We mould and assemble toys for a large toy company, which reopens its supply terms with us every year. For its next range we need a gyroscopic unicycle balancing robot: a battery toy that stands and travels on a single wheel.

1. Volume is 200,000 a year, for children of eight and over.
2. It runs along a tabletop and along a string 1 to 2 mm thick, at 20 to 50 mm/s, on fresh cells and on tired ones. A sagging string asks it to climb 10 degrees.
3. On fresh cells it can be let go within 20 s of switching on. It then stays up unaided for at least 30 s, on fresh or tired cells.
4. It runs on two AA cells (IEC LR6, up to 14.5 x 50.5 mm) at 3 V and about 1.5 W, for 2.5 hours a set. Cells are changed by hand.
5. It fits the display tray: at most 105 mm wide, 105 mm long and 115 mm high. Mass is at most 220 g with cells.
6. It will fall over often. Nothing that spins fast may touch the table when it does.
7. A finger that holds the wheel still must feel no more than 5 N at its rim, and the drive must survive it.
8. No straight pin may short the cells (IEC 62115).
9. It has a second way to play, as a powered spinning top. A child changes it over by hand.
10. Bought items are standard sizes that more than one supplier stocks, so that we can change source between years.
11. We are injection moulders with a small press shop and hand assembly. Our moulds take two slides at most, and we have no balancing machine, so nothing may need balancing or adjusting piece by piece.

## Design

**How much spin keeps it up**

The toy is a top whose body does not turn. At 200 g, with its centre of mass an estimated 64 mm up, gravity tips it with 0.2 x 9.81 x 0.064 = 0.126 N m per radian of lean. Its inertia about the floor contact is about 9.3e-4 kg m2, so it needs a spin of 2 x √(0.126 x 9.3e-4) = 0.022 N m s.

The alternative is a tilt sensor and a wheel that a motor accelerates to push back. At the 220 g limit and 5 degrees of lean that takes 0.22 x 9.81 x 0.064 x sin 5° = 12 mN m, against the 3.3 mN m stall torque of a small toy motor. So it needs gearing, and a driver and a second axis besides. A level flywheel at steady speed turns tipping into slow precession, with no tilt sensor.

**Flywheel low, cells on top**

The flywheel is 79.1 mm across with its band and turns in the 16.5 mm between a lower plate and a deck. Cells standing upright beside it would lower the centre of mass. Across the middle, 79.1 + 2 x 14.5 = 108 mm breaks the 105 mm limit before any walls; on the diagonals they would fit, but their lower contacts would need wires past the spinning rim. So they lie on the deck, head to tail, on either side of a central motor.

Most of the inertia sits in two steel rings, 75.6 mm outside, 62.6 mm inside and 2 mm thick. They weigh 43 g and give 0.043 x (0.0378² + 0.0313²)/2 = 5.2e-5 kg m2. With the mouldings I estimate 7e-5, so 6,000 rpm (628 rad/s) gives 0.044 N m s, twice the need. Without the rings 1.8e-5 would remain, or 0.011, and the toy would fall, even 43 g lighter.

The rings are blanked from DC01 strip and zinc plated. Six keys of the ABS tray squeeze into their radial slots and centre them. A notch in each ring's rim marks the same edge of the strip, and the rings lie with their notches half a turn apart, so that the wedge in the strip's thickness cancels. Unmarked, a ring would fit the keys in six positions, and the two wedges could add up. That takes the place of a balancing machine.

**A spindle that is not the motor's shaft**

A hand that tilts the running toy at 2 rad/s meets 0.044 x 2 = 0.088 N m. I keep that out of the motor. The tray is moulded round a cold-headed steel spindle with ground journals, which runs in two stock oil-filled bronze bushes, 3 x 6 x 3 and 6 x 9 x 3 mm. Their centres are 15 mm apart, so each takes 0.088/0.015 = 6 N, or 0.65 MPa on the smaller. An acetal hexagon floats between motor and spindle and passes torque only.

The spindle also gives the second way to play. Its round tip stands on the table, and the frame hangs from a collar by the upper bush.

**One motor for both jobs**

A 10 degree slope asks 0.2 x 9.81 x sin 10° x 16 mm = 5.5 mN m at the wheel. At 23 rpm that is 13 mW. A second motor for this would need leads across the joint where the wheel unit comes off, so the spindle drives the wheel too.

The motor is a 130 size, 20 mm across and 15 mm over its flats, which fits between the cells. It stalls at 3.3 mN m on 3 V; cells, springs and fuse leave about 2.4. Air, bushes and worm should take 1 mN m at 6,000 rpm. The current is about 0.5 A, so 3 x 0.5 = 1.5 W.

**From 6,000 rpm to a creep**

The drive turns a corner and slows by 20 x 3.2 x 4 = 256. A worm does the corner and the first 20 in one step; a crown gear of 4 to 1 would leave 64 for the spur gears. Then 10 teeth drive 32, and 20 drive the 80 moulded on the wheel's side. The table speed is 6,000/256 x π x 32/60 = 39 mm/s.

On the slope the second gear carries 5.5/4 = 1.4 mN m, or about 1.7 with friction, and the first 0.5. With the worm a third efficient, the motor sees under 0.1 mN m.

The danger is a held wheel. The flywheel stores ½ x 7e-5 x 628² = 14 J and would strip the teeth. Two spring arms in the second gear therefore slip over six flats on the wheel's pinion, at an estimated 7 mN m greased and 12 at most dry. At the wheel's rim that is 12 x 4/16 = 3 N.

Worm and second gear are acetal and their partners nylon, so that unlike plastics rub. The wheel is ABS, with a groove 2.6 mm deep in which a 2 mm string lies below the rim.

**A fork that slides off**

Wheel and gears sit in a two-part ABS fork. It goes up round the worm and slides 7 mm forward on rails under the lower plate, where a latch drops behind it. Screws would have needed a tool at every change of play. The latch's catch leans back by 0.25 mm, so its edge has room to drop while its root holds the worm in mesh.

**Frame, guards and moulds**

At 200,000 a year the body pieces are injection moulded in ABS. Walls are mostly 1.2 to 1.5 mm. The plates meet at four posts, whose spigots press into slots that point at the spindle; this lines up the bushes even if the plates shrink differently. Blades rising through the deck's floor form the undersides of the cell clips and motor hooks, so the deck needs no slide. The wheel needs two, for its groove; the eye and the worm need one each.

The flywheel's rim runs at 25 m/s, and open rails would let a finger in to it, so it is closed in all round. The lower plate is a full disc of 45 mm radius and the deck reaches 44 mm or more, both past the flywheel's 39.6 mm. The plates cover it above and below, since a guard that did this too could not be fitted past it. Between the plates, each guard has a 1.2 mm wall from rail to rail and reaches 44.75 mm at the side, and the lower plate carries a wall at front and at rear. The gaps left beside the posts are about 2 mm.

**Wiring and bought items**

A brass bridge joins the cells at the front. At the rear, two contacts are soldered to a small board with a slide switch, a fuse and a two-pin socket. Two leads run above the deck to the motor, pinched in slotted ribs, and cross no moving joint. The rear cover carries a fin between the plus and minus contacts.

Motor, switch, connector, bushes, thread-forming screws and ISO 2338 axles are catalogue sizes. The motor is ordered with a knurled shaft and a thermal cut-out.

**Order of assembly**

The deck gets its bush, board, bridge and covers. The lower plate gets its bush, the finished flywheel, the worm, the coupling and the guards. The two are pressed together and pinned, and then the motor is pressed in until its hooks snap. The fork slides on, the cells go in, and the cage with the eyes closes the top. To change cells, a hand pulls two pins and lifts the cage off.

**Check against the brief**

- 200,000 a year: the processes suit it; the hours of hand assembly are not costed.
- Speed: met by calculation, within the 20 to 50 mm/s asked. 39 mm/s on a table with fresh cells; on a string with tired ones (4,300 rpm), 24 mm/s. Both rest on estimated flywheel speeds, still to be tested.
- Slope of 10 degrees: torque met, 1.7 mN m through a clutch that slips at an estimated 7; grip and balance to be tested.
- Let go within 20 s: to be tested. It stands from about 3,000 rpm, which I estimate at 13 s.
- Up for 30 s: missed on fresh cells. At 6,000 rpm I expect it to lean past 20 degrees after 7 to 11 s; at 4,300 rpm it should last the 30 s. The switch board needs a speed limiter that holds 4,300 rpm on fresh cells too, for 39 x 4,300/6,000 = 28 mm/s on a table; the 30 s at that speed, and the limiter's voltage loss on tired cells, are to be tested. String running is still to be tested.
- 3 V: met. 1.5 W rests on the estimated 0.5 A; to be tested. 2.5 hours asks 0.5 x 2.5 = 1.25 Ah of the cells; to be tested.
- Cells up to 14.5 x 50.5 mm: met, as the bays are 14.8 mm wide and have 54 mm between contacts, which leaves 3.5 mm for the spring. Changed by hand: met by layout; the pull on the two pins, which I estimate at 10 to 25 N each, is to be tested.
- Size: met, 90 x 95 x 100.4 mm against 105 x 105 x 115. Mass: not shown. The 200 g is an estimate, and the limiter, the latch's stop and thicker stalks must stay within the 20 g left; all pieces must be added up with these, and the toy weighed.
- Spinning parts off the table: met as a unicycle. As a top, the spindle's tip runs on the table by design. Plates, guards and walls keep fingers off the flywheel's rim all round; the extra air drag is to be tested.
- Held wheel: 3 N by estimate, under 5; to be tested. Whether the drive survives it isn't shown: the wear of the clutch's arms and flats over many slips must be tested too.
- Pin test: fin fitted; to be tested.
- Spinning top: the change is met, without tools; how long it stands as a top is to be tested. The flywheel must be at rest first, because a hard push on the latch reaches its underside 2.5 mm above. A stop must end the latch's lift short of it, as a child may not wait. How to hold that stop must be worked out, because the fork slides flat against the plate there and leaves no room for a fixing below.
- Standard bought items: partly met. The motor's shaft and cut-out are order options, a second source for bushes only 3 mm long is still to be confirmed, and the spindle, cell springs and switch board are made to our drawings. To the buyer: may these be made to order if two suppliers offer each?
- Two slides at most: met. No balancing: met as a process, with the rings laid by their notches; vibration to be tested.

The weakest piece is the eye's stalk, 3.3 mm thick. A 15 N pull gives 15 x 9.8/3.5 = 42 MPa, about where ABS yields. Toy pull tests use 67 to 90 N. I have traded strength for slender eyes, and a broken stalk is a spike. It must be 6.5 mm thick, for 90 x 9.8/27 = 33 MPa, and its root, the cage's ring and the glued joint must be worked out for 90 N too.

**Latch without a stop, thin stalks, short stand**

The model that follows doesn't have the latch's stop, the thicker stalks or the limiter yet. The stop and the stalks hold up its release, because a child could be hurt, and so does the limiter, because the toy falls too soon. The buyer must answer the question on bought items before release too, as a no would change those parts.

design.py (build123d, millimetres) builds the pieces and their assembly, and ends with product, the parts list, where each made piece names the folder of its shop programs. Its other words: bodies: what moves as one, the first standing still; joins: how the copies of a body hold; joints: a tree, each at 0 in the pose drawn; holds_by: the pair that keeps a setting, or hand, or load; stops: copies that meet at the end of a range; couples: gears, screws, belts and cables; rolls: how it runs on the floor; cables: drawn only; order: each copy with the way it comes from, and how far; show: about six seconds of the product at work; along: threaded on before the wire is fixed; in_place: wound, tied or threaded where it sits; yearly: how many are made in a year; spec: the ratings, loads, sizes and flows of such a product; drives: what moves each axis; balances: it walks, flies, swims or balances. Part 1 of 2:

FILE: design.py
"""Gyroscopic unicycle robot: one motor spins a level flywheel, which keeps the toy upright, and creeps it along on a grooved wheel."""

import math

from build123d import *


# Mouldings
wall, thin, rib_t = 1.5, 1.2, 1
draft, shut_off = 0.6, 3  # degrees; the second on blades of the mould, where steel shuts on steel
root_r = 0.6  # fillet at the roots of the deck's and the tray's walls, ribs and bosses
play = 0.1  # on each side of a moulded fit
lead_in = 0.3
glue_gap = 0.06
grip, crush = 0.05, 0.1  # interference of press fits; the larger on lands and keys, and where it centres the flywheel's lid
seat_l = 2.9  # of a seat that grips, and so has no draft

# Frame: lower plate and deck, stacked on four posts
base_z, base_h, base_r = 48.5, 4, 45  # base_z and deck_z are the top faces
shield_x, shield_r = 16.5, 44.4  # half the width, and the outer radius, of the walls that close the flywheel in at front and rear
post_x, post_y, post_d, post_h = 22.5, 39, 8, 11
spigot_d, spigot_h, spigot_float = 5.7, 2, 0.15  # pressed into radial slots in the deck's posts, which lines up the two bushes
deck_z = base_z - base_h + 2 * post_h
deck_r, wing_r = 45.5, 44
socket_d, socket_h, peg_d, web_w = 6.6, 3, 3, 3
guard_x, guard_y = 28.5, 34.5
foot_x, foot_y = 14.2, 44.2
rear_foot_x = 12.2  # the rear feet stand closer, so that the cage goes on one way only
feet = [(-foot_x, -foot_y), (foot_x, -foot_y), (rear_foot_x, foot_y), (-rear_foot_x, foot_y)]
arrow_y, mark_x, mark_y, mark_d = -32, 14, 38, 4.4

# Snap pins
pin_d, pin_bore, collar_bore = 3.2, 3.35, 4.15  # the barb passes the first piece freely and springs out behind the second
corner_head, top_head, fork_head = (6.5, 1.7, 5.6), (6, 1.1, 5), (5.4, 1.1, 3.8)  # across, flange, grip's height
blade_t, blade_blend = 2.4, 1.2
barb_d, barb_w, tip_l = 4, 2, 1.7
barb_margin, pull_ramp = 0.25, 0.28  # room behind the barb; the top pins' ramp of 55 degrees, which lets go at a pull of 10 to 25 N
split_w, split_l = 1, 8  # the prongs bend by 2% on their way in

# Battery bays for IEC LR6 (AA) cells, 14.5 x 50.5 at most
cell_d, cell_l = 14.3, 50.3
bay_x, bay_w, bay_l, bay_wall = 18.8, 17.6, 57.4, 1.4
bay_side_h, bay_end_h, bay_corner, bay_gap = 11.5, 15, 4.5, 11.6
clip_l, clip_reach, clip_window_w = 11, 1.8, 3
saddle_y, saddle_h = 15, 0.4
contact_t, pad_h, strap_h = 0.3, 10, 3  # the pads end 1.5 under the bays' walls
ramp_w, ramp_stub, ramp_l, ramp_angle, ramp_r, ramp_groove = 2.4, 0.6, 1.8, 15, 0.5, 0.4  # the tongue on each plus pad that leads the cell's pip in
spring_d, spring_wire, spring_coils, spring_free = 4.8, 0.4, 3.5, 8
bay_in, bay_out = bay_x - bay_w / 2, bay_x + bay_w / 2
bay_stop = bay_l / 2 - bay_wall
contact_y = bay_stop - contact_t
spring_l = 2 * contact_y - cell_l
cell_z = deck_z + saddle_h + cell_d / 2
clip_z = saddle_h + cell_d / 2 + 4.6

# Motor, size 130, shaft down in the deck's tower
motor_d, motor_flats, motor_l = 20, 15, 25
motor_boss, motor_boss_h, bell_d, bell_h = 6, 1.6, 10, 2  # its two bosses
shaft_d, shaft_l, shaft_tail, armature_d = 2, 9.5, 4, 12.6
hook_w, hook_h, hook_reach, hook_gap = 4.4, 1.3, 0.5, 0.25  # two hooks hold it down
grip_rib_d, grip_rib_y, grip_rib_h = 1.2, 4.6, 11  # four ribs grip its flats
seat_h, tag_y, tag_z, tag_x = 0.8, 4, 22, 9.8
lead_d, lead_slot, lead_x, lead_z = 1.2, 1, 7, 10.2  # the motor's leads, and the slots that pinch them
tower_h, tower_foot, tower_neck = 18.5, 2.3, 1.5  # foot and neck: how far they stand out round the motor
motor_z = deck_z + seat_h

# Cage
cage_z, bar_d, leg_d = 89.5, 3.2, 3.1
node_x, node_y, arch_x, arch_y = 10.2, 27.5, 15.4, 12
knee_z, knee_r, ankle_d, ankle_h, ankle_from = 74.5, 5, 3.5, 1.2, 0.5
ankle_z = deck_z + socket_h + play + ankle_h / 3
cap_top = 95.4
arch_rise = cap_top - cage_z - bar_d / 2 - play
lobe_x, lobe_y, lobe_drop = 12.2, 6.8, 0.3
crown_d, crown_h, crown_floor, tail_hole = 13.6, 2, 0.6, 3
sleeve_y, sleeve_d = 15.5, 7.8
sleeves = [(0, -sleeve_y), (0, sleeve_y)]
eye_x, eye_y, eye_z, eye_r = 25.7, -25, 91.2, 7.6
eye_front, eye_mouth, face_d, face_t = 3.6, 10.6, 12.3, 1.1
stalk_d, root_d, root_l = 3.3, 4, 6
stalk_peg_l, stalk_seat, face_spigot = 4.8, 7.3, 1  # the stalk runs on into the eye at its full size

# Guards
guard_bulge, rail_d, rail_inset, upright_y = 43, 3.5, 1.95, 8
upright, end_post = (2.8, 2.3, 0.4), (3.8, 3.8, 1)  # across, along, corner radius
guard_h = deck_z - wall - base_z
guard_r = ((guard_bulge - guard_x) ** 2 + guard_y**2) / (2 * (guard_bulge - guard_x))

# Covers
cover_r, cover_x, cover_h, cover_round, cover_corner, tongue_y = 39.5, 17, 6, 2, 3.5, 24.7
rear_cover_h, well_d, well_wall, well_floor = 10.5, 4.5, 0.9, 2.4
keeper_l, ledge_y, fin_h = 3, 19.7, 14
front_screw, rear_screw = (5.8, -22), (10.2, 32.2)

# Thread-forming screws
screw_d, screw_clear, screw_pilot, boss_d = 2.2, 2.4, 1.65, 4.6
short_screw, long_screw = 6, 8  # each goes 4.5 or more into its boss
boss_drop = 1.8  # of the covers' bosses, under the deck

# Switch board
board_t, standoff_h, board_x, board_y, board_neck = 1, 1.6, 13.4, 35.8, 8.3
switch_y, switch_size, switch_pitch, switch_travel, knob, knob_h = 33.3, (12.7, 6.7, 6.4), 4.7, 2.2, 3.9, 5  # SS-12D10
plug_y, plug_pitch, plug_size, plug_h = 22.2, 2, (5.9, 4.5, 6), 7.8  # JST PH, two poles
solder_x, solder_w, solder_hole, plug_hole, switch_hole = 6.4, 1, 1.2, 0.9, 1.8
board_z = deck_z + standoff_h
board_top = board_z + board_t

# Flywheel
fly_z, fly_r, fly_h, fly_wall, lid_z = 51, 39.4, 11, 1.3, 10.2
band_t, band_h, band_angle = 0.15, 9.6, 359.5
band_r, lid_r = fly_r + 0.02, fly_r - fly_wall - 2 * play
ridge_r, ridge_w, ridge_h = 34.5, 2.4, 0.4
hub_d, hub_top, lid_sleeve = 9, 9.8, 2.5
ring_od, ring_id, ring_t, ring_z, clamp_r = 75.6, 62.6, 2, 3.3, 35.8
keys, key_r, key_w, key_play = 6, 33, 2.5, 0.5  # the rings' radial slots, and how far these run on behind the tray's keys
notch_r = 0.8  # of the notch that marks the strip's edge on each ring
fly_screw_r, fly_screws, head_pocket_d, head_pocket_h = 27.3, 3, 4.8, 2.1
cup_h, clamp_gap = 1.5, 0.3  # the cups that guide the lid's bosses, and the gap under these that the screws draw shut
gate_r, gate_d = 7.5, 1.6  # tray and lid fill from beside the hub, so that they come out round

# Spindle, in two stock bushes of oil-filled bronze
lower_bush, upper_bush, bush_l = (3, 6), (6, 9), 3  # bore, outside
spindle_d, body_d, tip_d = lower_bush[0] - 0.03, upper_bush[0] - 0.04, 2  # the two ground journals, and the worm's seat
spindle_z, spindle_top, thrust_d, collar_d, collar_t = 36.2, 64.6, 5, 7.6, 0.8
socket_af, coupling_l = 4, 4.8  # hexagon socket as in ISO 4762, and the coupling that floats in it
bush_z, upper_bush_z = base_z - wall, deck_z - wall - bush_l
end_play = upper_bush_z - (fly_z + hub_top + collar_t)
coupling_z = motor_z - shaft_l - lead_in
spindle_l, drive_depth = spindle_top - spindle_z, spindle_top - coupling_z + end_play

# Wheel and gears: worm into 20, 10 into 32, 20 into 80
wheel_r, wheel_w, flange_w, rim_r, groove_r = 16, 9.6, 6, 11, 13.4
spokes, spoke_w, spoke_t, nave_d = 6, 2.4, 7.6, 5.4
wheel_teeth, fine_module = 80, 0.35
module, worm_r, worm_l, worm_backlash = 0.5, 2.5, 6, 0.2
worm_wheel_teeth, first_pinion_teeth, second_teeth, wheel_pinion_teeth = 20, 10, 32, 20
pinion_shift, backlash, worm_wheel_w, second_w = 0.35, 0.1, 2.6, 2
worm_dedendum, tip_round = 1.4, 0.12  # the worm's crest ends in a point and its wheel's tips are rounded, so that they slide into mesh
axle_d, axle_l, axle_press, axle_seat, running_bore = 2, 18, 1.97, 2.05, 2.1  # ISO 2338 pins
second_z = wheel_r + fine_module * (wheel_teeth + wheel_pinion_teeth) / 2
first_y = worm_r + module * worm_wheel_teeth / 2
mesh_angle = math.degrees(math.acos(first_y / (module * (first_pinion_teeth + second_teeth) / 2)))
first_z = second_z + first_y * math.tan(math.radians(mesh_angle))

# Slip clutch in the second gear: it gives either way at 7 mN m greased and 12 at most dry, where a slope of 10 degrees asks 1.7, and so saves teeth and fingers
clutch_r, flats, flat_depth, nose_r = 3.95, 6, 0.4, 2
arm_t, arm_slot, arm_angles = 1, 1.05, (35.5, 165)
pilot_d, pilot_play, spider_t, spider_w = 3.7, 0.08, 0.8, 2  # the gear's own bearing on the pinion
shoulder_r, shoulder_t, thrust_ring_r = 4.7, 0.6, 7.1

# Fork
cheek_in, cheek_out, seam_x, fork_y, tip_r = 5.6, 7, -3, 15, 3.4
fork_pin_y, fork_pin_z, tube_d, tube_ends = 14, 33.2, 6.2, (-7.3, 7.6)
bulge_r, bulge_x, axle_boss_d, axle_boss_x, boss_blend = 10.5, 11.8, 4.6, 10.2, 0.6
dish_r, dish_x = 9.2, 10.6  # the lid's dish, which stiffens it
shelf_x, tab_x, tab_l, gusset_h, fork_slide = 11.9, 13.8, 6, 7.5, 7
latch_w, latch_l, latch_h, latch_slot, latch_ramp = 10, 22, 1.1, 1.1, 3.3
catch_w, tab_ribs, tab_pitch, lip_ramp = 3.2, 3, 2.2, (1.5, 0.6)
catch_lean = 0.25  # of the catch's face: its edge has room to drop behind the fork, and its root keeps the worm in mesh
fork_top = base_z - wall
hub_pad_d, hub_pad_x, wheel_gate_r = 4, wheel_w / 2 + 2 * play, 3.1  # the cheeks' pads that the wheel's hub runs against, and its gate outside them
gear_end, gear_axle_x = 8, -7.4  # outer face of the gears, left end of their axles
pinion_x, finger_y, finger_d = flange_w / 2 + 0.3, -2.7, 2.4

UP = (Align.CENTER, Align.CENTER, Align.MIN)
DOWN = (Align.CENTER, Align.CENTER, Align.MAX)


def lean(height, angle=draft):
    """How far a drafted wall leans over that height."""
    return abs(height) * math.tan(math.radians(angle))


def four(x, y):
    return [(sx * x, sy * y) for sx, sy in ((-1, -1), (1, -1), (1, 1), (-1, 1))]


def pair(x, y):
    return [(-x, y), (x, y)]


def peg(d, h):
    """A drafted round from z = 0 that narrows upward, or downward if h is negative."""
    return Solid.make_cone(d / 2, d / 2 - lean(h), abs(h), Plane(origin=(0, 0, 0), z_dir=(0, 0, math.copysign(1, h))))


def barrel(d, low, high):
    """A round that is drafted both ways from z = 0, with broken ends."""
    with BuildPart() as post:
        add(peg(d, low))
        add(peg(d, high))
        rims = post.edges().filter_by(GeomType.CIRCLE).sort_by(Axis.Z)
        chamfer([rims[0], rims[-1]], 0.2)
    return post.part


def rooted(body):
    """A body that stands on z = 0, or hangs from it, with a fillet round its root."""
    box = body.bounding_box()
    hangs = box.center().Z < 0
    with BuildPart() as standing:
        with Locations((box.center().X, box.center().Y)):
            Box(box.size.X + 4 * root_r, box.size.Y + 4 * root_r, wall, align=UP if hangs else DOWN)
        add(body)
        floor = standing.faces().filter_by(Plane.XY).filter_by_position(Axis.Z, -0.01, 0.01).sort_by(lambda face: face.bounding_box().diagonal)[-1]
        fillet([edge for wire in floor.inner_wires() for edge in wire.edges()], root_r)
        split(bisect_by=Plane.XY, keep=Keep.BOTTOM if hangs else Keep.TOP)
    return standing.part


def stub(d, length):
    """A plain peg up from z = 0, with a lead-in."""
    with BuildPart() as pin:
        Cylinder(d / 2, length, align=UP)
        chamfer(pin.edges().group_by(Axis.Z)[-1], lead_in)
    return pin.part


def turned(*points):
    """The solid of a half section (r, z), turned about z."""
    return Solid.revolve(Face(Wire.make_polygon([(r, 0, z) for r, z in points])), 360, Axis.Z)


def bore(d, mouth, end, through=False, drafted=False):
    """A core pin's hole from z = mouth to z = end, with a lead-in at its mouth, or at both ends if it runs through. Drafted, it is d at its end."""
    r, step = d / 2, math.copysign(lead_in, end - mouth)
    wide = r + drafted * lean(end - mouth)
    far = [(r, end - step), (r + lead_in, end)] if through else [(r, end)]
    return turned((0, mouth), (wide + lead_in, mouth), (wide, mouth + step), *far, (0, end))


def bar(a, b, d):
    """A round bar between two points."""
    way = Vector(b) - Vector(a)
    return Solid.make_cylinder(d / 2, way.length, Plane(origin=a, z_dir=way))


def motor_outline(more=0.0):
    """The section of a 130 motor, grown all round."""
    with BuildSketch() as outline:
        Circle(motor_d / 2 + more)
        Rectangle(motor_flats + 2 * more, 2 * motor_d, mode=Mode.INTERSECT)
    return outline.sketch


def gear_outline(m, teeth, tooth_at=0.0, shift=0.0, thinner=0.0, addendum=1.0, dedendum=1.25, crest=0.0):
    """Involute teeth of 20 degrees, one of them centred on the angle tooth_at; crest rounds their tips by that height."""
    angle, r = math.radians(20), m * teeth / 2
    base, tip, root = r * math.cos(angle), r + m * (addendum + shift), r - m * (dedendum - shift)
    start = max(base, root)

    def involute(a):
        return math.tan(a) - a

    def point(k, side, radius):
        half = (math.pi / 2 + 2 * shift * math.tan(angle)) / teeth - thinner / (2 * r) + involute(angle) - involute(math.acos(base / max(radius, base)))
        turn = math.radians(tooth_at) + 2 * math.pi * (k % teeth) / teeth + side * half
        return radius * math.cos(turn), radius * math.sin(turn)

    edges = []
    for k in range(teeth):
        for side in (-1, 1):
            edges.append(Edge.make_three_point_arc(*(point(k, side, radius) for radius in (start, (start + tip) / 2, tip))))
            if root < base:
                edges.append(Edge.make_line(point(k, side, root), point(k, side, base)))
        ends = point(k, -1, tip), point(k, 1, tip)
        edges.append(Edge.make_three_point_arc(ends[0], point(k, 0, tip + crest), ends[1]) if crest else Edge.make_line(*ends))
        edges.append(Edge.make_line(point(k, 1, root), point(k + 1, -1, root)))
    return Face(Wire(edges))


# ---------------------------------------------------------------- frame

clip_window_l = clip_l + 2 * lean(clip_z, shut_off)


def bay():
    """The right battery bay on z = 0: plus at the front, the spring at the rear."""
    inner_w, inner_out = bay_w - 2 * bay_wall, bay_out - bay_wall
    with BuildPart() as tray:
        with BuildSketch():
            with Locations((bay_x, 0)):
                RectangleRounded(bay_w, bay_l, 0.5)
        extrude(amount=bay_end_h, taper=draft)
        with BuildSketch(Plane.XZ):
            with Locations((bay_x, bay_end_h - bay_w)):
                RectangleRounded(bay_w + 0.1, 2 * bay_w, bay_corner)
        extrude(amount=bay_l, both=True, mode=Mode.INTERSECT)
        # The fillet round its root ends with the deck's wing
        add(rooted(tray.part), mode=Mode.REPLACE)
        with BuildSketch():
            Rectangle(2 * bay_out, 2 * deck_r)
            Circle(wing_r)
        extrude(amount=bay_end_h, mode=Mode.INTERSECT)
        with BuildPart(mode=Mode.SUBTRACT) as room:
            with BuildSketch():
                with Locations((bay_x, 0)):
                    Rectangle(inner_w, 2 * bay_stop)
            extrude(amount=bay_end_h, taper=-draft)
            fillet(room.edges().group_by(Axis.Z)[0].filter_by(Axis.Y), root_r)
        # The fillets inside stop short of the contacts' seats and of the clip's window
        with BuildSketch():
            with Locations((bay_x, 0)):
                Rectangle(inner_w, clip_window_l + 2 * thin)
            with Locations((bay_x, contact_y - play / 2 + contact_t / 2), (bay_x, play / 2 - contact_y - contact_t / 2)):
                Rectangle(inner_w, contact_t + play)
        extrude(amount=bay_side_h, taper=-draft, mode=Mode.SUBTRACT)
        with BuildSketch(Plane.XY.offset(bay_side_h)):
            with Locations((bay_x, 0)):
                Rectangle(2 * bay_w, 2 * (bay_stop + lean(bay_side_h)))
        extrude(amount=bay_end_h, taper=-draft, mode=Mode.SUBTRACT)
        # Tapered slits take the contacts' straps through the inner wall, which the tower replaces in the middle
        with BuildSketch(Plane.YZ.offset(bay_in - 1)):
            for s in (-1, 1):
                Polygon(*[(s * y, z) for y, z in ((contact_y - play, 0), (bay_stop, 0), (bay_stop + lean(bay_side_h), bay_side_h), (contact_y - 1, bay_side_h))][::s], align=None)
            Trapezoid(bay_gap, bay_side_h, 90 - draft, rotation=180, align=DOWN[1:])
        extrude(amount=bay_wall + 2, mode=Mode.SUBTRACT)
        # Ribs keep the contacts against the end walls
        for y, height in ((-(contact_y - play - thin / 2), strap_h), (contact_y - play - thin / 2, bay_side_h - 0.5)):
            with BuildSketch():
                with Locations((inner_out - 0.5, y)):
                    Rectangle(2.4, thin)
            extrude(amount=height, taper=draft)
        # A groove in the end wall hides the tip of the plus pad's tongue
        with BuildSketch(Plane.XY.offset(pad_h)):
            with Locations((bay_x, -bay_stop - lean(pad_h))):
                Rectangle(ramp_w + 4 * play, 2 * ramp_groove)
        extrude(amount=bay_end_h, taper=-draft, mode=Mode.SUBTRACT)
        x, top = inner_out + lean(bay_side_h), clip_z + 0.7
        with BuildSketch(Plane.XZ):
            Polygon((x + 0.5, clip_z - 1.8), (x + 1, clip_z - 1.3), (x + 1, top), (x, top), (x - clip_reach, clip_z + 0.2), (x - clip_reach, clip_z - 0.25), (x, clip_z - 1.8), align=None)
        extrude(amount=clip_l / 2, both=True)
        with Locations((bay_x, saddle_y), (bay_x, -saddle_y)):
            Box(inner_w + 0.2, thin, saddle_h, align=UP)
    return tray.part


def clip_window():
    """The opening in the bay's floor through which the mould forms the underside of the clip."""
    return Solid.make_box(clip_window_w, clip_window_l, wall, Plane((bay_out - bay_wall - clip_window_w, -clip_window_l / 2, -wall)))


hook_catch, hook_nose, hook_x = seat_h + motor_l + play, motor_flats / 2 - hook_reach, motor_flats / 2 + hook_gap


def hook_section(z, inner, outer):
    """A level section of the right hook, or of the lane under it: both widen downward from the catch."""
    half = hook_w / 2 + (hook_catch - z) * lean(1, shut_off)
    return Face(Wire.make_polygon([(inner, -half, z), (outer, -half, z), (outer, half, z), (inner, half, z)]))


def hook_lane():
    """The lane under the right hook, down the tower's wall and through the floor, in which the mould forms the hook's catch."""
    tip = hook_nose - play
    window = hook_section(0, tip - lean(hook_catch, shut_off), hook_x + lean(hook_catch))
    with BuildPart() as lane:
        loft([window, hook_section(hook_catch, tip, hook_x)])
        extrude(window, -wall - bush_l, taper=-draft)
    return lane.part


def motor_hook():
    """The tapered tongue that rises from the tower's right flat and snaps over the motor's end; it bends by 1.5% as the motor goes in."""
    back, top = motor_flats / 2 + tower_neck - lean(tower_h - bay_side_h), hook_catch + hook_h
    with BuildPart() as hook:
        loft([hook_section(tower_h, 0, back), hook_section(top, 0, back - lean(top - tower_h))])
        with BuildSketch(Plane.XZ):
            face = [(hook_x, tower_h), (hook_x, hook_catch), (hook_nose, hook_catch), (hook_nose, hook_catch + 0.3), (hook_x + play, top)]
            Polygon((-1, tower_h), *face, (-1, top), align=None)
        extrude(amount=hook_w, both=True, mode=Mode.SUBTRACT)
    return hook.part


def spigot_slot():
    """A slot along x in the end of a post. It grips the spigot sideways, and lets it float where the two plates shrink unlike."""
    width = spigot_d - grip
    with BuildPart() as slot:
        with BuildSketch():
            SlotCenterToCenter(2 * spigot_float, width)
        extrude(amount=spigot_h + 0.2)
        with BuildSketch():
            SlotCenterToCenter(2 * spigot_float, width + 2 * lead_in)
        extrude(amount=lead_in, taper=45)
    return slot.part


def corner_webs():
    """The webs that tie each guard's socket to its post."""
    with BuildSketch() as webs:
        for (a, b), (c, d) in zip(four(post_x, post_y), four(guard_x, guard_y)):
            with Locations(Location(((a + c) / 2, (b + d) / 2), math.degrees(math.atan2(d - b, c - a)))):
                Rectangle(web_w, web_w)
    return webs.sketch


def sleeve_webs():
    """The webs between the motor's housing and the two sleeves of the top pins."""
    with BuildSketch() as webs:
        with GridLocations(0, motor_d / 2 + sleeve_y - wall, 1, 2):
            Rectangle(web_w, web_w)
    return webs.sketch


def make_deck():
    """Upper deck with both bays, the motor's tower and the upper halves of the posts; z = 0 is its top face."""
    sockets = four(guard_x, guard_y) + feet
    with BuildPart() as deck:
        with BuildSketch():
            Circle(deck_r)
            Rectangle(2 * bay_out, 2 * deck_r + 1, mode=Mode.INTERSECT)
            Circle(wing_r)
            with Locations(*sockets):
                Circle(socket_d / 2)
            with Locations(*four(post_x, post_y)):
                Circle(post_d / 2)
            add(corner_webs())
        extrude(amount=-wall)
        with Locations(*four(post_x, post_y)):
            add(peg(post_d, wall - post_h).translate((0, 0, -wall)))
        with Locations(*sockets):
            add(peg(socket_d, socket_h))
        fillet(deck.edges().group_by(Axis.Z)[-1], 0.4)
        chamfer(deck.edges().group_by(Axis.Z)[0], 0.2)
        # The posts are filleted into the plate as far as its rim
        with BuildPart():
            with Locations(*[(x, y, -wall) for x, y in four(post_x, post_y)]):
                add(rooted(peg(post_d, -wall)))
            Cylinder(deck_r, post_h, align=DOWN, mode=Mode.INTERSECT)
        with PolarLocations(0, 2):
            add(bay())
            add(clip_window(), mode=Mode.SUBTRACT)
        # Stepped tower, its foot tied to the bays and to the two posts of the top pins
        add(rooted(extrude(motor_outline(tower_foot), bay_side_h, taper=draft, mode=Mode.PRIVATE)))
        with BuildSketch():
            with Locations(*four(bay_in, (bay_gap + thin) / 2)):
                Rectangle(2, wall)
            add(sleeve_webs())
        extrude(amount=bay_side_h, taper=draft)
        extrude(Pos(0, 0, bay_side_h) * motor_outline(tower_neck), tower_h - bay_side_h, taper=draft)
        with Locations(*sleeves):
            add(rooted(peg(sleeve_d, bay_side_h)))
            add(bore(pin_bore, bay_side_h, -wall, drafted=True), mode=Mode.SUBTRACT)
        with BuildPart(mode=Mode.SUBTRACT) as room:
            extrude(motor_outline(play), tower_h, taper=-draft)
            fillet(room.edges().group_by(Axis.Z)[0], root_r)
        # Seat for the boss of a 130 motor
        add(peg(motor_boss + 2 * wall, seat_h))
        add(bore(motor_boss + play, seat_h, -wall), mode=Mode.SUBTRACT)
        # Boss for the spindle's upper bush, which is pressed in from below, up to the plate; the hooks' lanes leave two flats on it
        with Locations((0, 0, -wall)):
            add(rooted(peg(upper_bush[1] + 2 * wall, 2 * play - bush_l)))
            add(bore(upper_bush[1] - grip, 2 * play - bush_l, 0), mode=Mode.SUBTRACT)
        # Ribs and hooks keep the motor in the tower when the cage is off
        r = grip_rib_d / 2
        with Locations(*four((motor_flats - grip) / 2 + r, grip_rib_y)):
            add(turned((0, 0), (r, 0), (r, grip_rib_h - 1.5), (r / 3, grip_rib_h), (0, grip_rib_h)))
        with PolarLocations(0, 2):
            add(motor_hook())
            add(hook_lane(), mode=Mode.SUBTRACT)
        with Locations(*four(post_x, post_y)):
            add(bore(collar_bore, 0, spigot_h - post_h, drafted=True), mode=Mode.SUBTRACT)
        # The four slots point at the spindle, so the deck stays centred on it
        with Locations(*[Location((x, y, -post_h), math.degrees(math.atan2(y, x))) for x, y in four(post_x, post_y)]):
            add(spigot_slot(), mode=Mode.SUBTRACT)
        with Locations(*sockets):
            add(bore(peg_d + 2 * play, socket_h, -wall, through=True, drafted=True), mode=Mode.SUBTRACT)
        # Bosses for both covers' screws; the rear ones carry the board
        with Locations(*pair(*front_screw), *pair(*rear_screw)):
            add(rooted(peg(boss_d, standoff_h)))
            add(rooted(peg(boss_d, -boss_drop)).translate((0, 0, -wall)))
            add(bore(screw_pilot, standoff_h, -wall - boss_drop, drafted=True), mode=Mode.SUBTRACT)
        # Two slotted ribs pinch the motor's leads and keep a pull off its tags
        with BuildSketch():
            with Locations(*pair(lead_x, sleeve_y)):
                Rectangle(2 * (bay_in + 0.5 - lead_x), thin + play)
        for rib in extrude(amount=bay_side_h - play, taper=draft, mode=Mode.PRIVATE).solids():
            add(rooted(rib))
        with Locations(*[(x, y, lead_z - lead_d / 2) for x, y in pair(lead_x, sleeve_y)]):
            Box(lead_slot, 2 * thin, bay_side_h - lead_z + lead_d, align=UP, mode=Mode.SUBTRACT)
    return deck.part


def plate_outline(inset=0.0):
    with BuildSketch() as outline:
        Circle(base_r - inset)
    return outline.sketch


def rail_lips():
    """Plan of the four lips that the fork's tabs slide over; the plate has a window above each."""
    inner, outer = shelf_x + 3 * play, tab_x + 2 * play
    with BuildSketch() as lips:
        with Locations(*four((inner + outer) / 2, fork_y - tab_l / 2)):
            Rectangle(outer - inner, tab_l)
    return lips.sketch


def make_lower_plate():
    """Lower plate with the lower halves of the posts, the bush's boss, and the fork's rails and latch; z = 0 is its top face."""
    rail_in, lip_top, latch_root = tab_x + 2 * play, -2 * wall - 2 * play, fork_y + latch_l
    with BuildPart() as plate:
        add(peg(2 * base_r, -base_h))
        fillet(plate.edges().group_by(Axis.Z)[-1], 0.4)
        with BuildPart(mode=Mode.SUBTRACT) as pocket:
            extrude(Pos(0, 0, -wall) * plate_outline(wall), -base_h)
            fillet(pocket.edges().group_by(Axis.Z)[-1], 0.6)
        # Two cross ribs with the fork's room between them; the front one stops it in mesh with the worm
        with BuildSketch(Plane.XY.offset(-wall)):
            Rectangle(thin, 2 * base_r)
            with Locations((0, -fork_y - thin)):
                Rectangle(2 * base_r, latch_root + fork_y + 3 * thin, align=UP[1:])
            with Locations((0, -fork_y)):
                Rectangle(2 * base_r, latch_root + fork_y + thin, align=UP[1:], mode=Mode.SUBTRACT)
            add(plate_outline(0.6), mode=Mode.INTERSECT)
        extrude(amount=wall - base_h)
        with BuildSketch(Plane.XY.offset(-wall)):
            with Locations(*pair(rail_in + wall / 2, -fork_y - thin / 2)):
                Rectangle(wall, latch_root + fork_y + 2 * thin, align=UP[1:])
        extrude(amount=lip_top, taper=draft)
        with BuildSketch(Plane.XY.offset(lip_top)):
            add(rail_lips())
            with Locations(*four(rail_in, fork_y - tab_l / 2)):
                Rectangle(wall, tab_l)
        extrude(amount=-thin - 2 * play)
        extrude(rail_lips(), -wall, mode=Mode.SUBTRACT)
        # Each lip's rear edge is a ramp for the fork's tab
        with BuildSketch(Plane.YZ):
            with Locations((fork_y, lip_top), (tab_l - fork_y, lip_top)):
                Polygon((0, 0), (-lip_ramp[0], 0), (0, -lip_ramp[1]), align=None)
        extrude(amount=rail_in, both=True, mode=Mode.SUBTRACT)
        # The latch: a tongue that lies on the fork's rear wall and drops a self-locking catch behind it. A finger's 6 N on its ribs lifts it clear
        with BuildSketch():
            with Locations((0, latch_root)):
                Rectangle(latch_w + 2 * latch_slot, latch_l + wall + latch_slot, align=DOWN[1:])
                Rectangle(latch_w, latch_l + wall, align=DOWN[1:], mode=Mode.SUBTRACT)
        extrude(amount=-wall, mode=Mode.SUBTRACT)
        # The catch is in two, so that the worm wheel passes between
        with BuildSketch(*[Plane.YZ.offset(x) for x in (-latch_w / 2, latch_w / 2 - catch_w)]):
            with Locations((fork_y + play, -wall)):
                Polygon((0, 0), (catch_lean, -latch_h), (0.6, -latch_h), (0.6 + latch_ramp, 0), align=None)
        extrude(amount=catch_w, dir=(1, 0, 0))
        with BuildSketch(Plane.YZ):
            with Locations(*[(fork_y + fork_slide + rib_t + k * tab_pitch, -wall) for k in range(tab_ribs)]):
                Trapezoid(rib_t, rib_t, 80, rotation=180, align=UP[1:])
        extrude(amount=latch_w / 2, both=True)
        extrude(corner_webs(), -base_h, taper=draft)
        # The guards' lower pegs are pressed between six narrow lands, which yield, so that they stand upright for the deck
        with Locations(*four(guard_x, guard_y)):
            add(peg(socket_d, -base_h))
            add(bore(peg_d - crush, 0, -base_h), mode=Mode.SUBTRACT)
            add(bore(pin_bore, -base_h, -seat_l - lead_in), mode=Mode.SUBTRACT)
        with BuildSketch():
            with Locations(*four(guard_x, guard_y)):
                RegularPolygon((pin_bore - grip) / 2, 6)
        extrude(amount=-base_h, mode=Mode.SUBTRACT)
        with Locations(*four(post_x, post_y)):
            add(barrel(post_d, -base_h, post_h - base_h))
            add(stub(spigot_d, post_h - base_h + spigot_h))
            add(bore(pin_bore, post_h - base_h + spigot_h, -base_h, drafted=True), mode=Mode.SUBTRACT)
        # Boss for the spindle's lower bush, which is pressed in from above, down to a lip; it clears the worm wheel by 0.6
        floor, rim, r = bush_z - base_z, bush_z + bush_l - 2 * play - base_z, lower_bush[1] / 2 + wall
        add(peg(2 * r, rim))
        add(turned((0, floor), (r, floor), (r - 0.6, floor - rib_t), (0, floor - rib_t)))
        add(bore(lower_bush[1] - grip, rim, floor), mode=Mode.SUBTRACT)
        Cylinder(lower_bush[0] / 2 + 0.5, 2 * base_h, mode=Mode.SUBTRACT)
        # Two walls between the posts close the flywheel in at front and rear
        rise = guard_h - 2 * play
        with BuildPart():
            add(turned((shield_r - wall, 0), (shield_r, 0), (shield_r - lean(rise), rise), (shield_r - wall + lean(rise), rise)))
            Box(2 * shield_x, 2 * base_r, 3 * rise, mode=Mode.INTERSECT)
        # The ejector pins' marks
        with Locations(*four(mark_x, mark_y)):
            Cylinder(mark_d / 2, 0.1, align=DOWN, mode=Mode.SUBTRACT)
    return plate.part


def flat_post(across, along, corner):
    """The section of a flat-sided post, drafted both ways along x."""
    side = [(across / 2, lean(2 * across) - along / 2), (across / 2, along / 2 - lean(2 * across)), (0, along / 2)]
    with BuildSketch() as section:
        Polygon(*side, *[(-x, -y) for x, y in side], align=None)
        fillet(section.vertices().filter_by(lambda v: abs(v.X) > play), corner)
    return section.sketch


def make_guard():
    """Side guard, about the flywheel's axis; z = 0 is the lower plate's top face."""
    centre, half = guard_bulge - guard_r, math.degrees(math.asin(guard_y / guard_r))
    with BuildPart() as guard:
        with BuildSketch():
            with Locations((guard_x, guard_y), (guard_x, -guard_y)):
                add(flat_post(*end_post))
        extrude(amount=guard_h - 1.5 * play)
        with Locations((guard_x, guard_y), (guard_x, -guard_y)):
            add(stub(peg_d, guard_h + wall + socket_h - lead_in))
            add(stub(peg_d, base_h - play), rotation=(180, 0, 0))
        with BuildSketch(Plane(Pos(centre, 0, 0) * Rot(0, 0, -half) * Plane.XZ.location)):
            with Locations((guard_r, rail_inset), (guard_r, guard_h - rail_inset)):
                Circle(rail_d / 2)
            # A wall from rail to rail keeps fingers off the flywheel
            with Locations((guard_r, guard_h / 2)):
                Rectangle(thin, guard_h - 2 * rail_inset)
        revolve(axis=Axis((centre, 0, 0), (0, 0, 1)), revolution_arc=2 * half)
        x = centre + math.sqrt(guard_r**2 - upright_y**2)
        with BuildSketch(Plane.XY.offset(rail_inset)):
            with Locations((x, upright_y), (x, -upright_y)):
                add(flat_post(*upright))
        extrude(amount=guard_h - 2 * rail_inset)
    return guard.part


def snap_pin(reach, collar, head, ramp=0.0):
    """A pin with a flat grip, a collar that fills the first piece, and a split, barbed tip that catches reach below its head."""
    head_d, head_h, grip_h = head
    catch = -reach - barb_margin
    with BuildPart() as pin:
        with BuildSketch(Plane.YZ):
            with Locations((0, grip_h / 2)):
                RectangleRounded(head_d - 0.4, grip_h, 0.9)
        extrude(amount=blade_t / 2, both=True)
        fillet(pin.edges().filter_by(Axis.X, reverse=True), 0.5)
        with BuildSketch(Plane.XZ) as section:
            with BuildLine():
                Polyline((0, head_h + 0.3), (head_d / 2, head_h), (head_d / 2, 0), (barb_d / 2, 0), (barb_d / 2, 1 - collar), (pin_d / 2, 0.5 - collar), (pin_d / 2, catch))
                Polyline((pin_d / 2, catch), (barb_d / 2, catch - ramp), (barb_d / 2, catch - 0.5), (pin_d / 2 - play, catch - tip_l), (0, catch - tip_l), (0, head_h + 0.3))
            make_face()
            fillet(section.vertices().group_by(Axis.X)[-1].sort_by(Axis.Y)[-1], 0.5)
        revolve(axis=Axis.Z)
        # The grip blends into the flange on both sides
        with BuildPart():
            with BuildSketch(Plane.XZ.offset(-head_d / 2)):
                with Locations((0, head_h)):
                    Rectangle(blade_t + 2 * blade_blend - play, blade_blend, align=UP[1:])
                with Locations(*pair(blade_t / 2 + blade_blend - play / 2, head_h + blade_blend + play)):
                    Circle(blade_blend, mode=Mode.SUBTRACT)
            extrude(amount=head_d)
            Cylinder(head_d / 2 - 0.35, grip_h, align=UP, mode=Mode.INTERSECT)
        with Locations(*[(0, s * (barb_w + barb_d) / 2, catch) for s in (-1, 1)]):
            Box(2 * barb_d, barb_d, tip_l, align=DOWN, mode=Mode.SUBTRACT)
        # The split, and a slot that cores the collar out
        with BuildSketch(Plane.XZ):
            with Locations((0, catch - tip_l)):
                SlotOverall(2 * split_l, split_w, rotation=90)
            with Locations((0, 0.4 - collar / 2)):
                SlotOverall(collar - 1.4, split_w, rotation=90)
        extrude(amount=pin_d, both=True, mode=Mode.SUBTRACT)
    return pin.part


def make_corner_pin():
    return snap_pin(2 * post_h, post_h - spigot_h, corner_head)


def make_top_pin():
    return snap_pin(cap_top - deck_z + wall, cap_top - deck_z - bay_side_h, top_head, pull_ramp)


def make_fork_pin():
    return snap_pin(tube_ends[1] - tube_ends[0], seam_x - tube_ends[0], fork_head)


def cover_form(height, inset):
    with BuildPart() as form:
        with BuildSketch() as plan:
            Circle(cover_r - inset)
            Rectangle(2 * (cover_x - inset), cover_r, align=DOWN[1:], mode=Mode.INTERSECT)
            fillet(plan.vertices().group_by(Axis.Y)[0], cover_corner - inset)
        extrude(amount=height - inset, taper=2 * draft)
        fillet(form.edges().group_by(Axis.Z)[-1].sort_by(Axis.Y)[:-1], cover_round - inset)
    return form.part


def cover(height):
    """A cover for the front of the deck, open toward the bays, with a tongue between them."""
    with BuildPart() as shell:
        add(cover_form(height, 0))
        add(cover_form(height, thin), mode=Mode.SUBTRACT)
        with BuildSketch(Plane.XY.offset(height - thin)):
            with Locations((0, -tongue_y - thin / 2)):
                Rectangle(2 * bay_in + 1, thin)
        extrude(amount=thin - height, taper=draft)
        with BuildSketch():
            with Locations((0, -bay_l / 2 - 2 * play)):
                Rectangle(3 * cover_x, cover_r, align=UP[1:])
            with Locations((0, -tongue_y)):
                Rectangle(2 * (bay_in - 2 * play), cover_r, align=DOWN[1:], mode=Mode.SUBTRACT)
        extrude(amount=height, mode=Mode.SUBTRACT)
        # Its foot clears the deck's fillets
        chamfer(shell.edges().group_by(Axis.Z)[0].filter_by(lambda edge: edge.center().Y > -bay_l / 2 - 3 * play), lead_in)
    return shell.part


def make_front_cover():
    half, ledge_top = bay_in - 2 * play, standoff_h + wall
    with BuildPart() as front:
        add(cover(cover_h))
        # A ledge behind the tongue takes two screws from above; two ribs brace it and hold the bridge down
        with Locations((0, -ledge_y, standoff_h)):
            Box(2 * half, tongue_y - ledge_y + 0.5, wall, align=(Align.CENTER, Align.MAX, Align.MIN))
        with BuildSketch(*[Plane.YZ.offset(x) for x in (-half, half - thin)]):
            nose = -tongue_y - thin - keeper_l
            Polygon((nose, ledge_top), (-ledge_y, ledge_top), (-tongue_y, cover_h - 0.5), (nose, cover_h - 0.5), align=None)
        extrude(amount=thin)
        with Locations(*pair(*front_screw)):
            Cylinder(screw_clear / 2, cover_h, align=UP, mode=Mode.SUBTRACT)
        # The arrow that shows the way it travels
        with BuildSketch(Plane.XY.offset(cover_h)):
            with Locations((0, arrow_y)):
                Polygon((0, -3), (1.7, 0), (0.6, 0), (0.6, 3), (-0.6, 3), (-0.6, 0), (-1.7, 0), align=None)
        extrude(amount=0.3)
    return front.part


def make_rear_cover():
    # Its two screw wells clamp the board, and a slot lets the switch's knob through
    foot = standoff_h + board_t
    with BuildPart() as rear:
        add(cover(rear_cover_h))
        with Locations((0, -tongue_y - thin / 2, 0)):
            Box(2 * bay_in, 2 * thin, foot + wall, align=UP, mode=Mode.SUBTRACT)
        with Locations(*pair(rear_screw[0], -rear_screw[1])):
            add(peg(well_d + 2 * well_wall + play, foot + thin - rear_cover_h).translate((0, 0, rear_cover_h - thin)))
            add(bore(well_d, rear_cover_h, foot + well_floor, drafted=True), mode=Mode.SUBTRACT)
            Cylinder(screw_clear / 2, rear_cover_h, align=UP, mode=Mode.SUBTRACT)
        with Locations((0, -switch_y, rear_cover_h)):
            Box(knob + switch_travel + 1, knob + 0.8, thin, align=DOWN, mode=Mode.SUBTRACT)
        # A fin stands between the plus and minus contacts, so that no straight pin reaches both (IEC 62115)
        with BuildSketch(Plane.XY.offset(rear_cover_h)):
            with Locations((0, -tongue_y)):
                Rectangle(thin, bay_l / 2 - tongue_y, align=DOWN[1:])
        extrude(amount=fin_h - rear_cover_h, taper=2 * draft)
        fillet(rear.edges().group_by(Axis.Z)[-1], 0.4)
    return rear.part


# ---------------------------------------------------------------- cage and eyes


def stalk_way(side):
    """The way in which the eye on that side comes off its stalk."""
    return Vector(side * (eye_x - node_x), 0, eye_z - cage_z).normalized()


def leg(x):
    """A rear right leg with its foot at x, from its node down to its peg; z = 0 is the cage's ring."""
    node, knee, foot = (node_x, node_y, 0), (x, foot_y, knee_z - cage_z), (x, foot_y, deck_z + socket_h - cage_z)
    with BuildPart() as limb:
        with BuildLine() as path:
            FilletPolyline(node, knee, foot, radius=knee_r)
        thigh, bend, shin = path.edges().sort_by(Axis.Z, reverse=True)
        with BuildSketch(Plane(origin=node, z_dir=Vector(knee) - Vector(node))):
            Circle(leg_d / 2)
        sweep(path=Wire([thigh, bend]))
        top, end = foot[2] + shin.length, foot[2] - socket_h - wall + lead_in
        r = leg_d / 2 - lean(top - end)
        with Locations((x, foot_y)):
            add(turned((0, top), (leg_d / 2, top), (r, end + lead_in), (r - lead_in, end), (0, end)))
        # The leg flares to an ankle above its socket, on the outer side only, where the mould opens
        with BuildPart():
            with Locations((x, foot_y, ankle_z - cage_z)):
                add(turned((0, -ankle_h / 3), (ankle_d / 2 - play, -ankle_h / 3), (ankle_d / 2, 0), (r, 2 * ankle_h / 3), (0, 2 * ankle_h / 3)))
            split(bisect_by=Plane.XZ.offset(-foot_y - ankle_from), keep=Keep.BOTTOM)
    return limb.part


def make_cage():
    """Cage with the motor's cap, the pins' sleeves, four legs and the eye stalks; z = 0 is the middle of its ring."""
    top, rim, sleeve_foot = cap_top - cage_z, deck_z + tower_h + play - cage_z, deck_z + bay_side_h - cage_z
    ring = [(node_x, -node_y), (arch_x, -arch_y), (arch_x, arch_y), (node_x, node_y)]
    ring += [(-x, -y) for x, y in ring]
    with BuildPart() as cage:
        with Locations(*ring):
            Sphere(bar_d / 2 + 0.08, rotation=(0, -90, 0))
        for a, b in zip(ring, ring[1:] + ring[:1]):
            step = (Vector(b) - Vector(a)).normalized() * 0.3
            add(bar(Vector(a) + step, Vector(b) - step, bar_d))
        for x, turn in ((rear_foot_x, 0), (foot_x, 180)):
            with Locations(Rot(0, 0, turn)):
                add(leg(x))
                add(leg(x).mirror(Plane.YZ))
        for y in (-arch_y, arch_y):
            with BuildLine() as arch:
                ThreePointArc((-arch_x, y, 0), (0, y, arch_rise), (arch_x, y, 0))
            with BuildSketch(Plane(origin=arch.line @ 0, z_dir=arch.line % 0)):
                Circle(bar_d / 2 - 0.06)
            sweep(path=arch.line)
        # The stalks swell where they blend into the ring, and bear about 15 N at the eye
        for side in (-1, 1):
            way = stalk_way(side)
            seat = Plane(origin=Vector(side * eye_x, eye_y, eye_z - cage_z) - way * stalk_seat, z_dir=way)
            with BuildLine() as stalk:
                TangentArc(seat.origin, (side * node_x, -node_y, 0), tangent=-way)
            with BuildSketch(seat):
                Circle(stalk_d / 2)
            sweep(path=stalk.edge().trim(0, 0.95))
            node = Vector(side * node_x, -node_y, 0)
            with Locations(Plane(origin=node, z_dir=stalk.edge() @ (1 - root_l / stalk.edge().length) - node)):
                add(turned((0, 0), (root_d / 2 - 0.05, 0), (stalk_d / 2 - play, root_l), (0, root_l)))
            with Locations(node):
                Sphere(root_d / 2, rotation=(0, -90, 0))
            with Locations(seat):
                add(stub(stalk_d, stalk_peg_l))
        # Cap: drafted both ways from the ring, with a lobe over each of the motor's tags and hooks
        with BuildSketch(mode=Mode.PRIVATE) as lobes:
            RectangleRounded(2 * lobe_x, 2 * lobe_y, 2)
        for outline, height, edge in ((motor_outline(0.3 + wall), top, 0.6), (lobes.sketch, top - lobe_drop, 1)):
            with BuildPart() as cap:
                extrude(outline, height, taper=draft)
                extrude(outline, rim, taper=draft)
                fillet(cap.edges().group_by(Axis.Z)[-1], edge)
        with BuildSketch(Plane.XY.offset(top)):
            Circle(crown_d / 2)
            Circle(crown_d / 2 - thin, mode=Mode.SUBTRACT)
        extrude(amount=crown_h)
        fillet(cage.edges().group_by(Axis.Z)[-1], 0.3)
        with Locations(*sleeves):
            add(barrel(sleeve_d, sleeve_foot, top))
        extrude(sleeve_webs(), arch_rise, taper=draft)
        extrude(sleeve_webs(), rim, taper=draft)
        with Locations(*sleeves):
            add(bore(collar_bore, top, sleeve_foot, drafted=True), mode=Mode.SUBTRACT)
        # Room for the motor, its hooks, tags and leads
        extrude(Pos(0, 0, top - wall) * motor_outline(2 * play), rim - top + wall, taper=-draft, mode=Mode.SUBTRACT)
        with BuildSketch(Plane.XY.offset(top - lobe_drop - thin)):
            RectangleRounded(2 * (lobe_x - thin - play), 2 * (lobe_y - thin - play), 0.8)
        extrude(amount=rim - top + lobe_drop + thin, taper=-draft, mode=Mode.SUBTRACT)
        # Seat for the rear boss of a 130 motor, under the crown's floor
        seat = motor_z + motor_l + 2 * play
        with Locations((0, 0, seat - cage_z)):
            Cylinder(crown_d / 2 - 0.5, cap_top + crown_floor - seat, align=UP)
            add(bore(bell_d + 3 * play, 0, bell_h), mode=Mode.SUBTRACT)
            Cylinder(tail_hole / 2, 2 * bell_h, align=UP, mode=Mode.SUBTRACT)
    return cage.part


def make_eye():
    """A hollow ball that looks along +z; its stalk comes in along x."""
    inner = stalk_seat - stalk_peg_l
    with BuildPart() as eye:
        Sphere(eye_r, rotation=(0, 0, 180))
        split(bisect_by=Plane.XY.offset(eye_front), keep=Keep.BOTTOM)
        # Cored from the front, with a boss for the stalk's socket
        with BuildPart(mode=Mode.SUBTRACT):
            with BuildSketch(Plane.XZ):
                with BuildLine():
                    r = eye_mouth / 2
                    Polyline((0, -r), (0, eye_front), (r + lead_in, eye_front), (r, eye_front - lead_in), (r, 0))
                    RadiusArc((r, 0), (0, -r), r)
                make_face()
            revolve(axis=Axis.Z)
            with BuildSketch(Plane.XY.offset(eye_front - face_spigot - play), mode=Mode.PRIVATE) as boss:
                with Locations((inner - 1 + eye_r / 2, 0)):
                    Rectangle(eye_r, stalk_d + 1.8)
            extrude(boss.sketch, -2 * eye_r, taper=-draft, mode=Mode.SUBTRACT)
        with Locations(Plane.YZ):
            add(bore(stalk_d + glue_gap, stalk_seat, inner), mode=Mode.SUBTRACT)
        split(bisect_by=Plane.YZ.offset(stalk_seat), keep=Keep.BOTTOM)
    return eye.part


def make_eye_face():
    """The disc that closes the hollow eye; z = 0 lies on the eye's front."""
    with BuildPart() as face:
        Cylinder(face_d / 2, face_t, align=UP)
        fillet(face.edges().group_by(Axis.Z)[-1], lead_in)
        add(stub(eye_mouth - glue_gap, face_spigot), rotation=(180, 0, 0))
        with BuildPart(mode=Mode.SUBTRACT) as hollow:
            Cylinder(eye_mouth / 2 - rib_t, face_spigot, align=DOWN)
            fillet(hollow.edges().group_by(Axis.Z)[-1], 0.5)
    return face.part


# ---------------------------------------------------------------- flywheel


def make_flywheel_tray():
    """Tray, its hub moulded round the spindle; z = 0 is its underside."""
    edge, inside, rib_top = fly_r - lean(fly_h / 2), fly_r - fly_wall, ring_z + 2 * ring_t
    with BuildPart() as tray:
        with BuildSketch(Plane.XZ) as section:
            Polygon((0, 0), (edge, 0), (fly_r, fly_h / 2), (edge, fly_h), (inside, fly_h), (inside - lean(fly_h), fly_wall), (0, fly_wall), align=None)
            Polygon((0, fly_wall), (hub_d / 2 + lean(hub_top), fly_wall), (hub_d / 2, rib_top), (hub_d / 2, hub_top), (0, hub_top), align=None)
            with Locations((clamp_r, fly_wall)):
                Rectangle(rib_t, ring_z - fly_wall, align=UP[1:])
            corners = section.vertices().filter_by(lambda v: v.X > 1)
            fillet([v for v in corners if min(abs(v.Y - z) for z in (0, fly_h, hub_top)) < 0.01], 0.4)
            fillet(section.vertices().filter_by(lambda v: v.X > 1 and abs(v.Y - fly_wall) < 0.01), root_r)
        revolve(axis=Axis.Z)
        # Ribs stiffen the hub and end in round keys. These are squeezed sideways in the rings' radial slots, which clocks
        # the rings and centres them whatever the tray's shrinkage
        with BuildPart(mode=Mode.PRIVATE) as rib:
            with BuildSketch():
                Rectangle(key_r, rib_t + play, align=(Align.MIN, Align.CENTER))
            extrude(amount=rib_top - fly_wall, taper=draft)
            r, low, high = (key_w + crush) / 2, ring_z - fly_wall, rib_top - fly_wall
            with Locations((key_r, 0)):
                add(turned((0, 0), (r + lean(low), 0), (r, low), (r, low + seat_l), (r - lean(1), high), (r - 0.5, high + 1), (0, high + 1)))
        with Locations((0, 0, fly_wall)), PolarLocations(0, keys, start_angle=180 / keys):
            add(rooted(rib.part))
        # Pockets sink the screws' heads, and cups above them take the lid's bosses
        with PolarLocations(fly_screw_r, fly_screws):
            add(rooted(peg(head_pocket_d + 2 * fly_wall, ring_z + cup_h - fly_wall)).translate((0, 0, fly_wall)))
            add(bore(boss_d + play, ring_z + cup_h, ring_z), mode=Mode.SUBTRACT)
            Cylinder(head_pocket_d / 2, head_pocket_h, align=UP, mode=Mode.SUBTRACT)
            Cylinder(screw_clear / 2, ring_z, align=UP, mode=Mode.SUBTRACT)
        Cylinder(body_d / 2, 3 * hub_top, mode=Mode.SUBTRACT)
    return tray.part

def make_flywheel_lid():
    """Lid with two ridges, pressed on the tray's hub. It meets the weight rings before its bosses bottom, so the screws spring it down on them. z = 0 is its top face."""
    rib, foot = ring_z + 2 * ring_t - lid_z, ring_z + clamp_gap - lid_z
    with BuildPart() as lid:
        with BuildSketch(Plane.XZ) as section:
            Rectangle(lid_r, thin, align=(Align.MIN, Align.MAX))
            Rectangle(hub_d / 2 + thin, lid_sleeve, align=(Align.MIN, Align.MAX))
            with Locations((clamp_r, -thin)):
                Rectangle(rib_t, -rib - thin, align=DOWN[1:])
            fillet(section.vertices().filter_by(lambda v: v.X > 1 and abs(v.Y + thin) < 0.01), 0.4)
            for r, width in ((ridge_r, ridge_w), (lid_r - ridge_w / 3, 2 * ridge_w / 3)):
                with Locations((r, 0)):
                    Trapezoid(width, ridge_h, 45, align=UP[1:])
        revolve(axis=Axis.Z)
        # A rib leads each screw's pull out to the rings
        with BuildSketch(Plane.XY.offset(-thin)):
            with PolarLocations((fly_screw_r + clamp_r) / 2, fly_screws):
                Rectangle(clamp_r - fly_screw_r, rib_t)
        extrude(amount=rib + thin)
        with PolarLocations(fly_screw_r, fly_screws):
            add(peg(boss_d, foot + thin).translate((0, 0, -thin)))
        chamfer(lid.edges().group_by(Axis.Z)[0], lead_in)
        with PolarLocations(fly_screw_r, fly_screws):
            add(bore(screw_pilot, foot, -thin, drafted=True), mode=Mode.SUBTRACT)
        add(bore(hub_d - crush, -lid_sleeve, 0), mode=Mode.SUBTRACT)
        # The gate's pip
        with Locations((gate_r, 0)):
            add(peg(gate_d, ridge_h))
    return lid.part


def make_weight_ring():
    # Steel ring with a radial slot for each of the tray's keys. The two lie with their notches half a turn apart, so that the strip's wedge cancels
    with BuildPart() as ring:
        with BuildSketch() as plan:
            Circle(ring_od / 2)
            Circle(ring_id / 2, mode=Mode.SUBTRACT)
            with PolarLocations(key_r + key_play - key_w, keys, start_angle=180 / keys):
                SlotCenterToCenter(2 * key_w, key_w, mode=Mode.SUBTRACT)
            with Locations((-ring_od / 2, 0)):
                Circle(notch_r, mode=Mode.SUBTRACT)
            fillet(plan.vertices().filter_by(lambda v: abs(math.hypot(v.X, v.Y) - ring_id / 2) < 0.01), 1)
        extrude(amount=ring_t)
    return ring.part


def make_rim_band():
    """Self-adhesive film round the flywheel's rim."""
    with BuildPart() as band:
        with BuildSketch(Plane.XZ):
            with Locations((band_r + band_t / 2, 0)):
                Rectangle(band_t, band_h)
        revolve(axis=Axis.Z, revolution_arc=band_angle)
    return band.part


step_z = first_z + worm_l / 2 - lead_in - spindle_z
shoulder_z, collar_z = bush_z + bush_l - spindle_z, fly_z + hub_top - spindle_z
socket_mouth = socket_af / math.cos(math.radians(30)) + play


def spindle_flank(stock=0.0):
    """The spindle's half section from its round tip up to its top face, with that much stock on both journals."""
    low, high, body = spindle_d / 2 + stock, body_d / 2 + stock, body_d / 2
    return [
        (tip_d / 2, tip_d / 2), (tip_d / 2, step_z), (low, step_z + (low - tip_d / 2) / math.tan(math.radians(30))), (low, shoulder_z),
        (thrust_d / 2, shoulder_z), (body, shoulder_z + 0.5), (body, collar_z), (collar_d / 2, collar_z), (collar_d / 2, collar_z + collar_t),
        (high, collar_z + collar_t), (high, spindle_l - lead_in - stock), (body - lead_in, spindle_l),
    ]


def make_spindle():
    # Its shoulder carries the flywheel on the lower bush. With the fork off, the toy spins on the round tip and the frame hangs on the collar by the upper bush
    # Knurls stand 0.2 over its diameter in the hub and in the worm, and are drawn plain
    with BuildPart() as spindle:
        with BuildSketch(Plane.XZ):
            with BuildLine():
                RadiusArc((0, 0), spindle_flank()[0], -tip_d / 2)
                Polyline(*spindle_flank(), (socket_mouth / 2, spindle_l), (0, spindle_l - socket_mouth / 2), (0, 0))
            make_face()
        revolve(axis=Axis.Z)
        with BuildSketch(Plane.XY.offset(spindle_l)):
            RegularPolygon(socket_af / 2, 6, major_radius=False)
        extrude(amount=-drive_depth, mode=Mode.SUBTRACT)
    return spindle.part


def make_coupling():
    # A crowned hexagon that floats in the spindle's socket, so that the motor gives torque only and bears no side or end load
    # It is laid in the socket first, its gated end up, and the motor's round, knurled shaft is pressed into its funnel at any angle
    half, across, r = coupling_l / 2, socket_af / 2 - play, (shaft_d - grip) / 2
    with BuildPart() as coupling:
        with BuildSketch():
            RegularPolygon(across, 6, major_radius=False)
        extrude(amount=half, both=True, taper=draft)
        end = [(r, half - 0.6), (r + 0.35, half), (across - play, half), (across + 0.5, half - 1.2)]
        add(turned(*end, *[(x, -z) for x, z in end[::-1]]), mode=Mode.INTERSECT)
    return coupling.part


# ---------------------------------------------------------------- gears, wheel and fork: their own z is the axle, the robot's x


def make_worm():
    # Single start, right-handed; pressed over the spindle's knurl up to its step
    lead, root, flank = math.pi * module, worm_r - worm_dedendum * module, worm_r + module - 0.05
    tip = flank + tip_round

    def half(r):
        return lead / 4 + worm_backlash / 4 + (r - worm_r) * math.tan(math.radians(20))

    side = [(root, half(root)), (flank, half(flank)), (tip + 0.02, half(flank) + tip_round + 0.04), (tip + 0.2, half(flank) + tip_round + 0.04)]
    section = Face(Wire.make_polygon([(r, 0, -z) for r, z in side] + [(r, 0, z) for r, z in side[::-1]]))
    groove = Solid.sweep(section, Wire([Edge.make_helix(lead, lead, worm_r)]), is_frenet=True)
    with BuildPart() as worm:
        Cylinder(tip, worm_l, rotation=(0, 0, 45))
        chamfer(worm.edges().filter_by(GeomType.CIRCLE), 0.8)
        for turn in range(-3, 3):
            add(groove.translate((0, 0, turn * lead)), mode=Mode.SUBTRACT)
        add(bore(tip_d - grip, worm_l / 2, -worm_l / 2), mode=Mode.SUBTRACT)
    return worm.part


def make_first_gear():
    # Worm wheel and pinion on one hub; its bore has no draft, so that both mesh at their centres
    with BuildPart() as gear:
        teeth = gear_outline(module, worm_wheel_teeth, 180, thinner=worm_backlash / 2, addendum=0.9, dedendum=worm_dedendum, crest=tip_round)
        extrude(teeth, worm_wheel_w / 2, both=True)
        add(peg(module * (first_pinion_teeth + 3) + 0.1, gear_end - second_w - 0.6))
        extrude(gear_outline(module, first_pinion_teeth, mesh_angle + 180, pinion_shift), gear_end, dir=(0, 0, 1))
        add(bore(running_bore, gear_end, -worm_wheel_w / 2), mode=Mode.SUBTRACT)
        add(bore(running_bore + 3 * play, -worm_wheel_w / 2, -0.2), mode=Mode.SUBTRACT)
    return gear.part


def make_second_gear():
    # It lies outboard of the wheel; two spring arms, one bent each way, press their round noses on the wheel pinion's flats
    slot_r = clutch_r + play + arm_t + arm_slot / 2
    with BuildPart() as gear:
        with BuildSketch(mode=Mode.PRIVATE) as slot:
            with BuildLine(mode=Mode.PRIVATE) as arc:
                CenterArc((0, 0), slot_r, arm_angles[0], arm_angles[1] - arm_angles[0])
            SlotArc(arc.edge(), arm_slot)
            with Locations(Rot(0, 0, arm_angles[0])):
                Rectangle(slot_r, arm_slot + 0.02, align=(Align.MIN, Align.CENTER))
        with BuildSketch(mode=Mode.PRIVATE) as room:
            Circle(clutch_r + play)
            with PolarLocations(clutch_r - flat_depth + nose_r - 0.04, 2, start_angle=-360 / flats, angular_range=720 / flats, endpoint=True):
                Circle(nose_r, mode=Mode.SUBTRACT)
            add(slot.sketch)
            add(slot.sketch.mirror(Plane.XZ))
        with BuildSketch(Plane.XY.offset(gear_end - second_w)):
            add(gear_outline(module, second_teeth, mesh_angle + 180 / second_teeth, -pinion_shift, backlash))
            add(room.sketch, mode=Mode.SUBTRACT)
        extrude(amount=second_w, dir=(0, 0, 1))
        # A spider between the arms centres it on the pinion's pilot
        with BuildSketch(Plane.XY.offset(gear_end)):
            Circle(pilot_d / 2 + spider_t)
            Rectangle(2 * clutch_r + 1, spider_w)
            Circle((pilot_d + pilot_play) / 2, mode=Mode.SUBTRACT)
        extrude(amount=-spider_t)
    return gear.part


def make_wheel_pinion():
    # It drives the wheel's rim, and carries the second gear on the pilot beyond its six flats
    seat = gear_end - second_w
    with BuildPart() as pinion:
        teeth = gear_outline(fine_module, wheel_pinion_teeth, 270 + 180 / wheel_pinion_teeth, thinner=backlash / 2, addendum=0.95)
        extrude(Pos(0, 0, pinion_x) * teeth, seat - shoulder_t - pinion_x, dir=(0, 0, 1))
        with Locations((0, 0, seat)):
            Cylinder(shoulder_r, shoulder_t, align=DOWN)
        with BuildSketch(Plane.XY.offset(seat)):
            Circle(clutch_r)
            RegularPolygon(clutch_r - flat_depth, flats, major_radius=False, rotation=180 / flats, mode=Mode.INTERSECT)
        extrude(amount=second_w - spider_t - play)
        with Locations((0, 0, gear_end)):
            Cylinder(pilot_d / 2, second_w, align=DOWN)
        chamfer(pinion.edges().group_by(Axis.Z)[-1], 0.15)
        add(bore(running_bore, pinion_x, gear_end), mode=Mode.SUBTRACT)
    return pinion.part
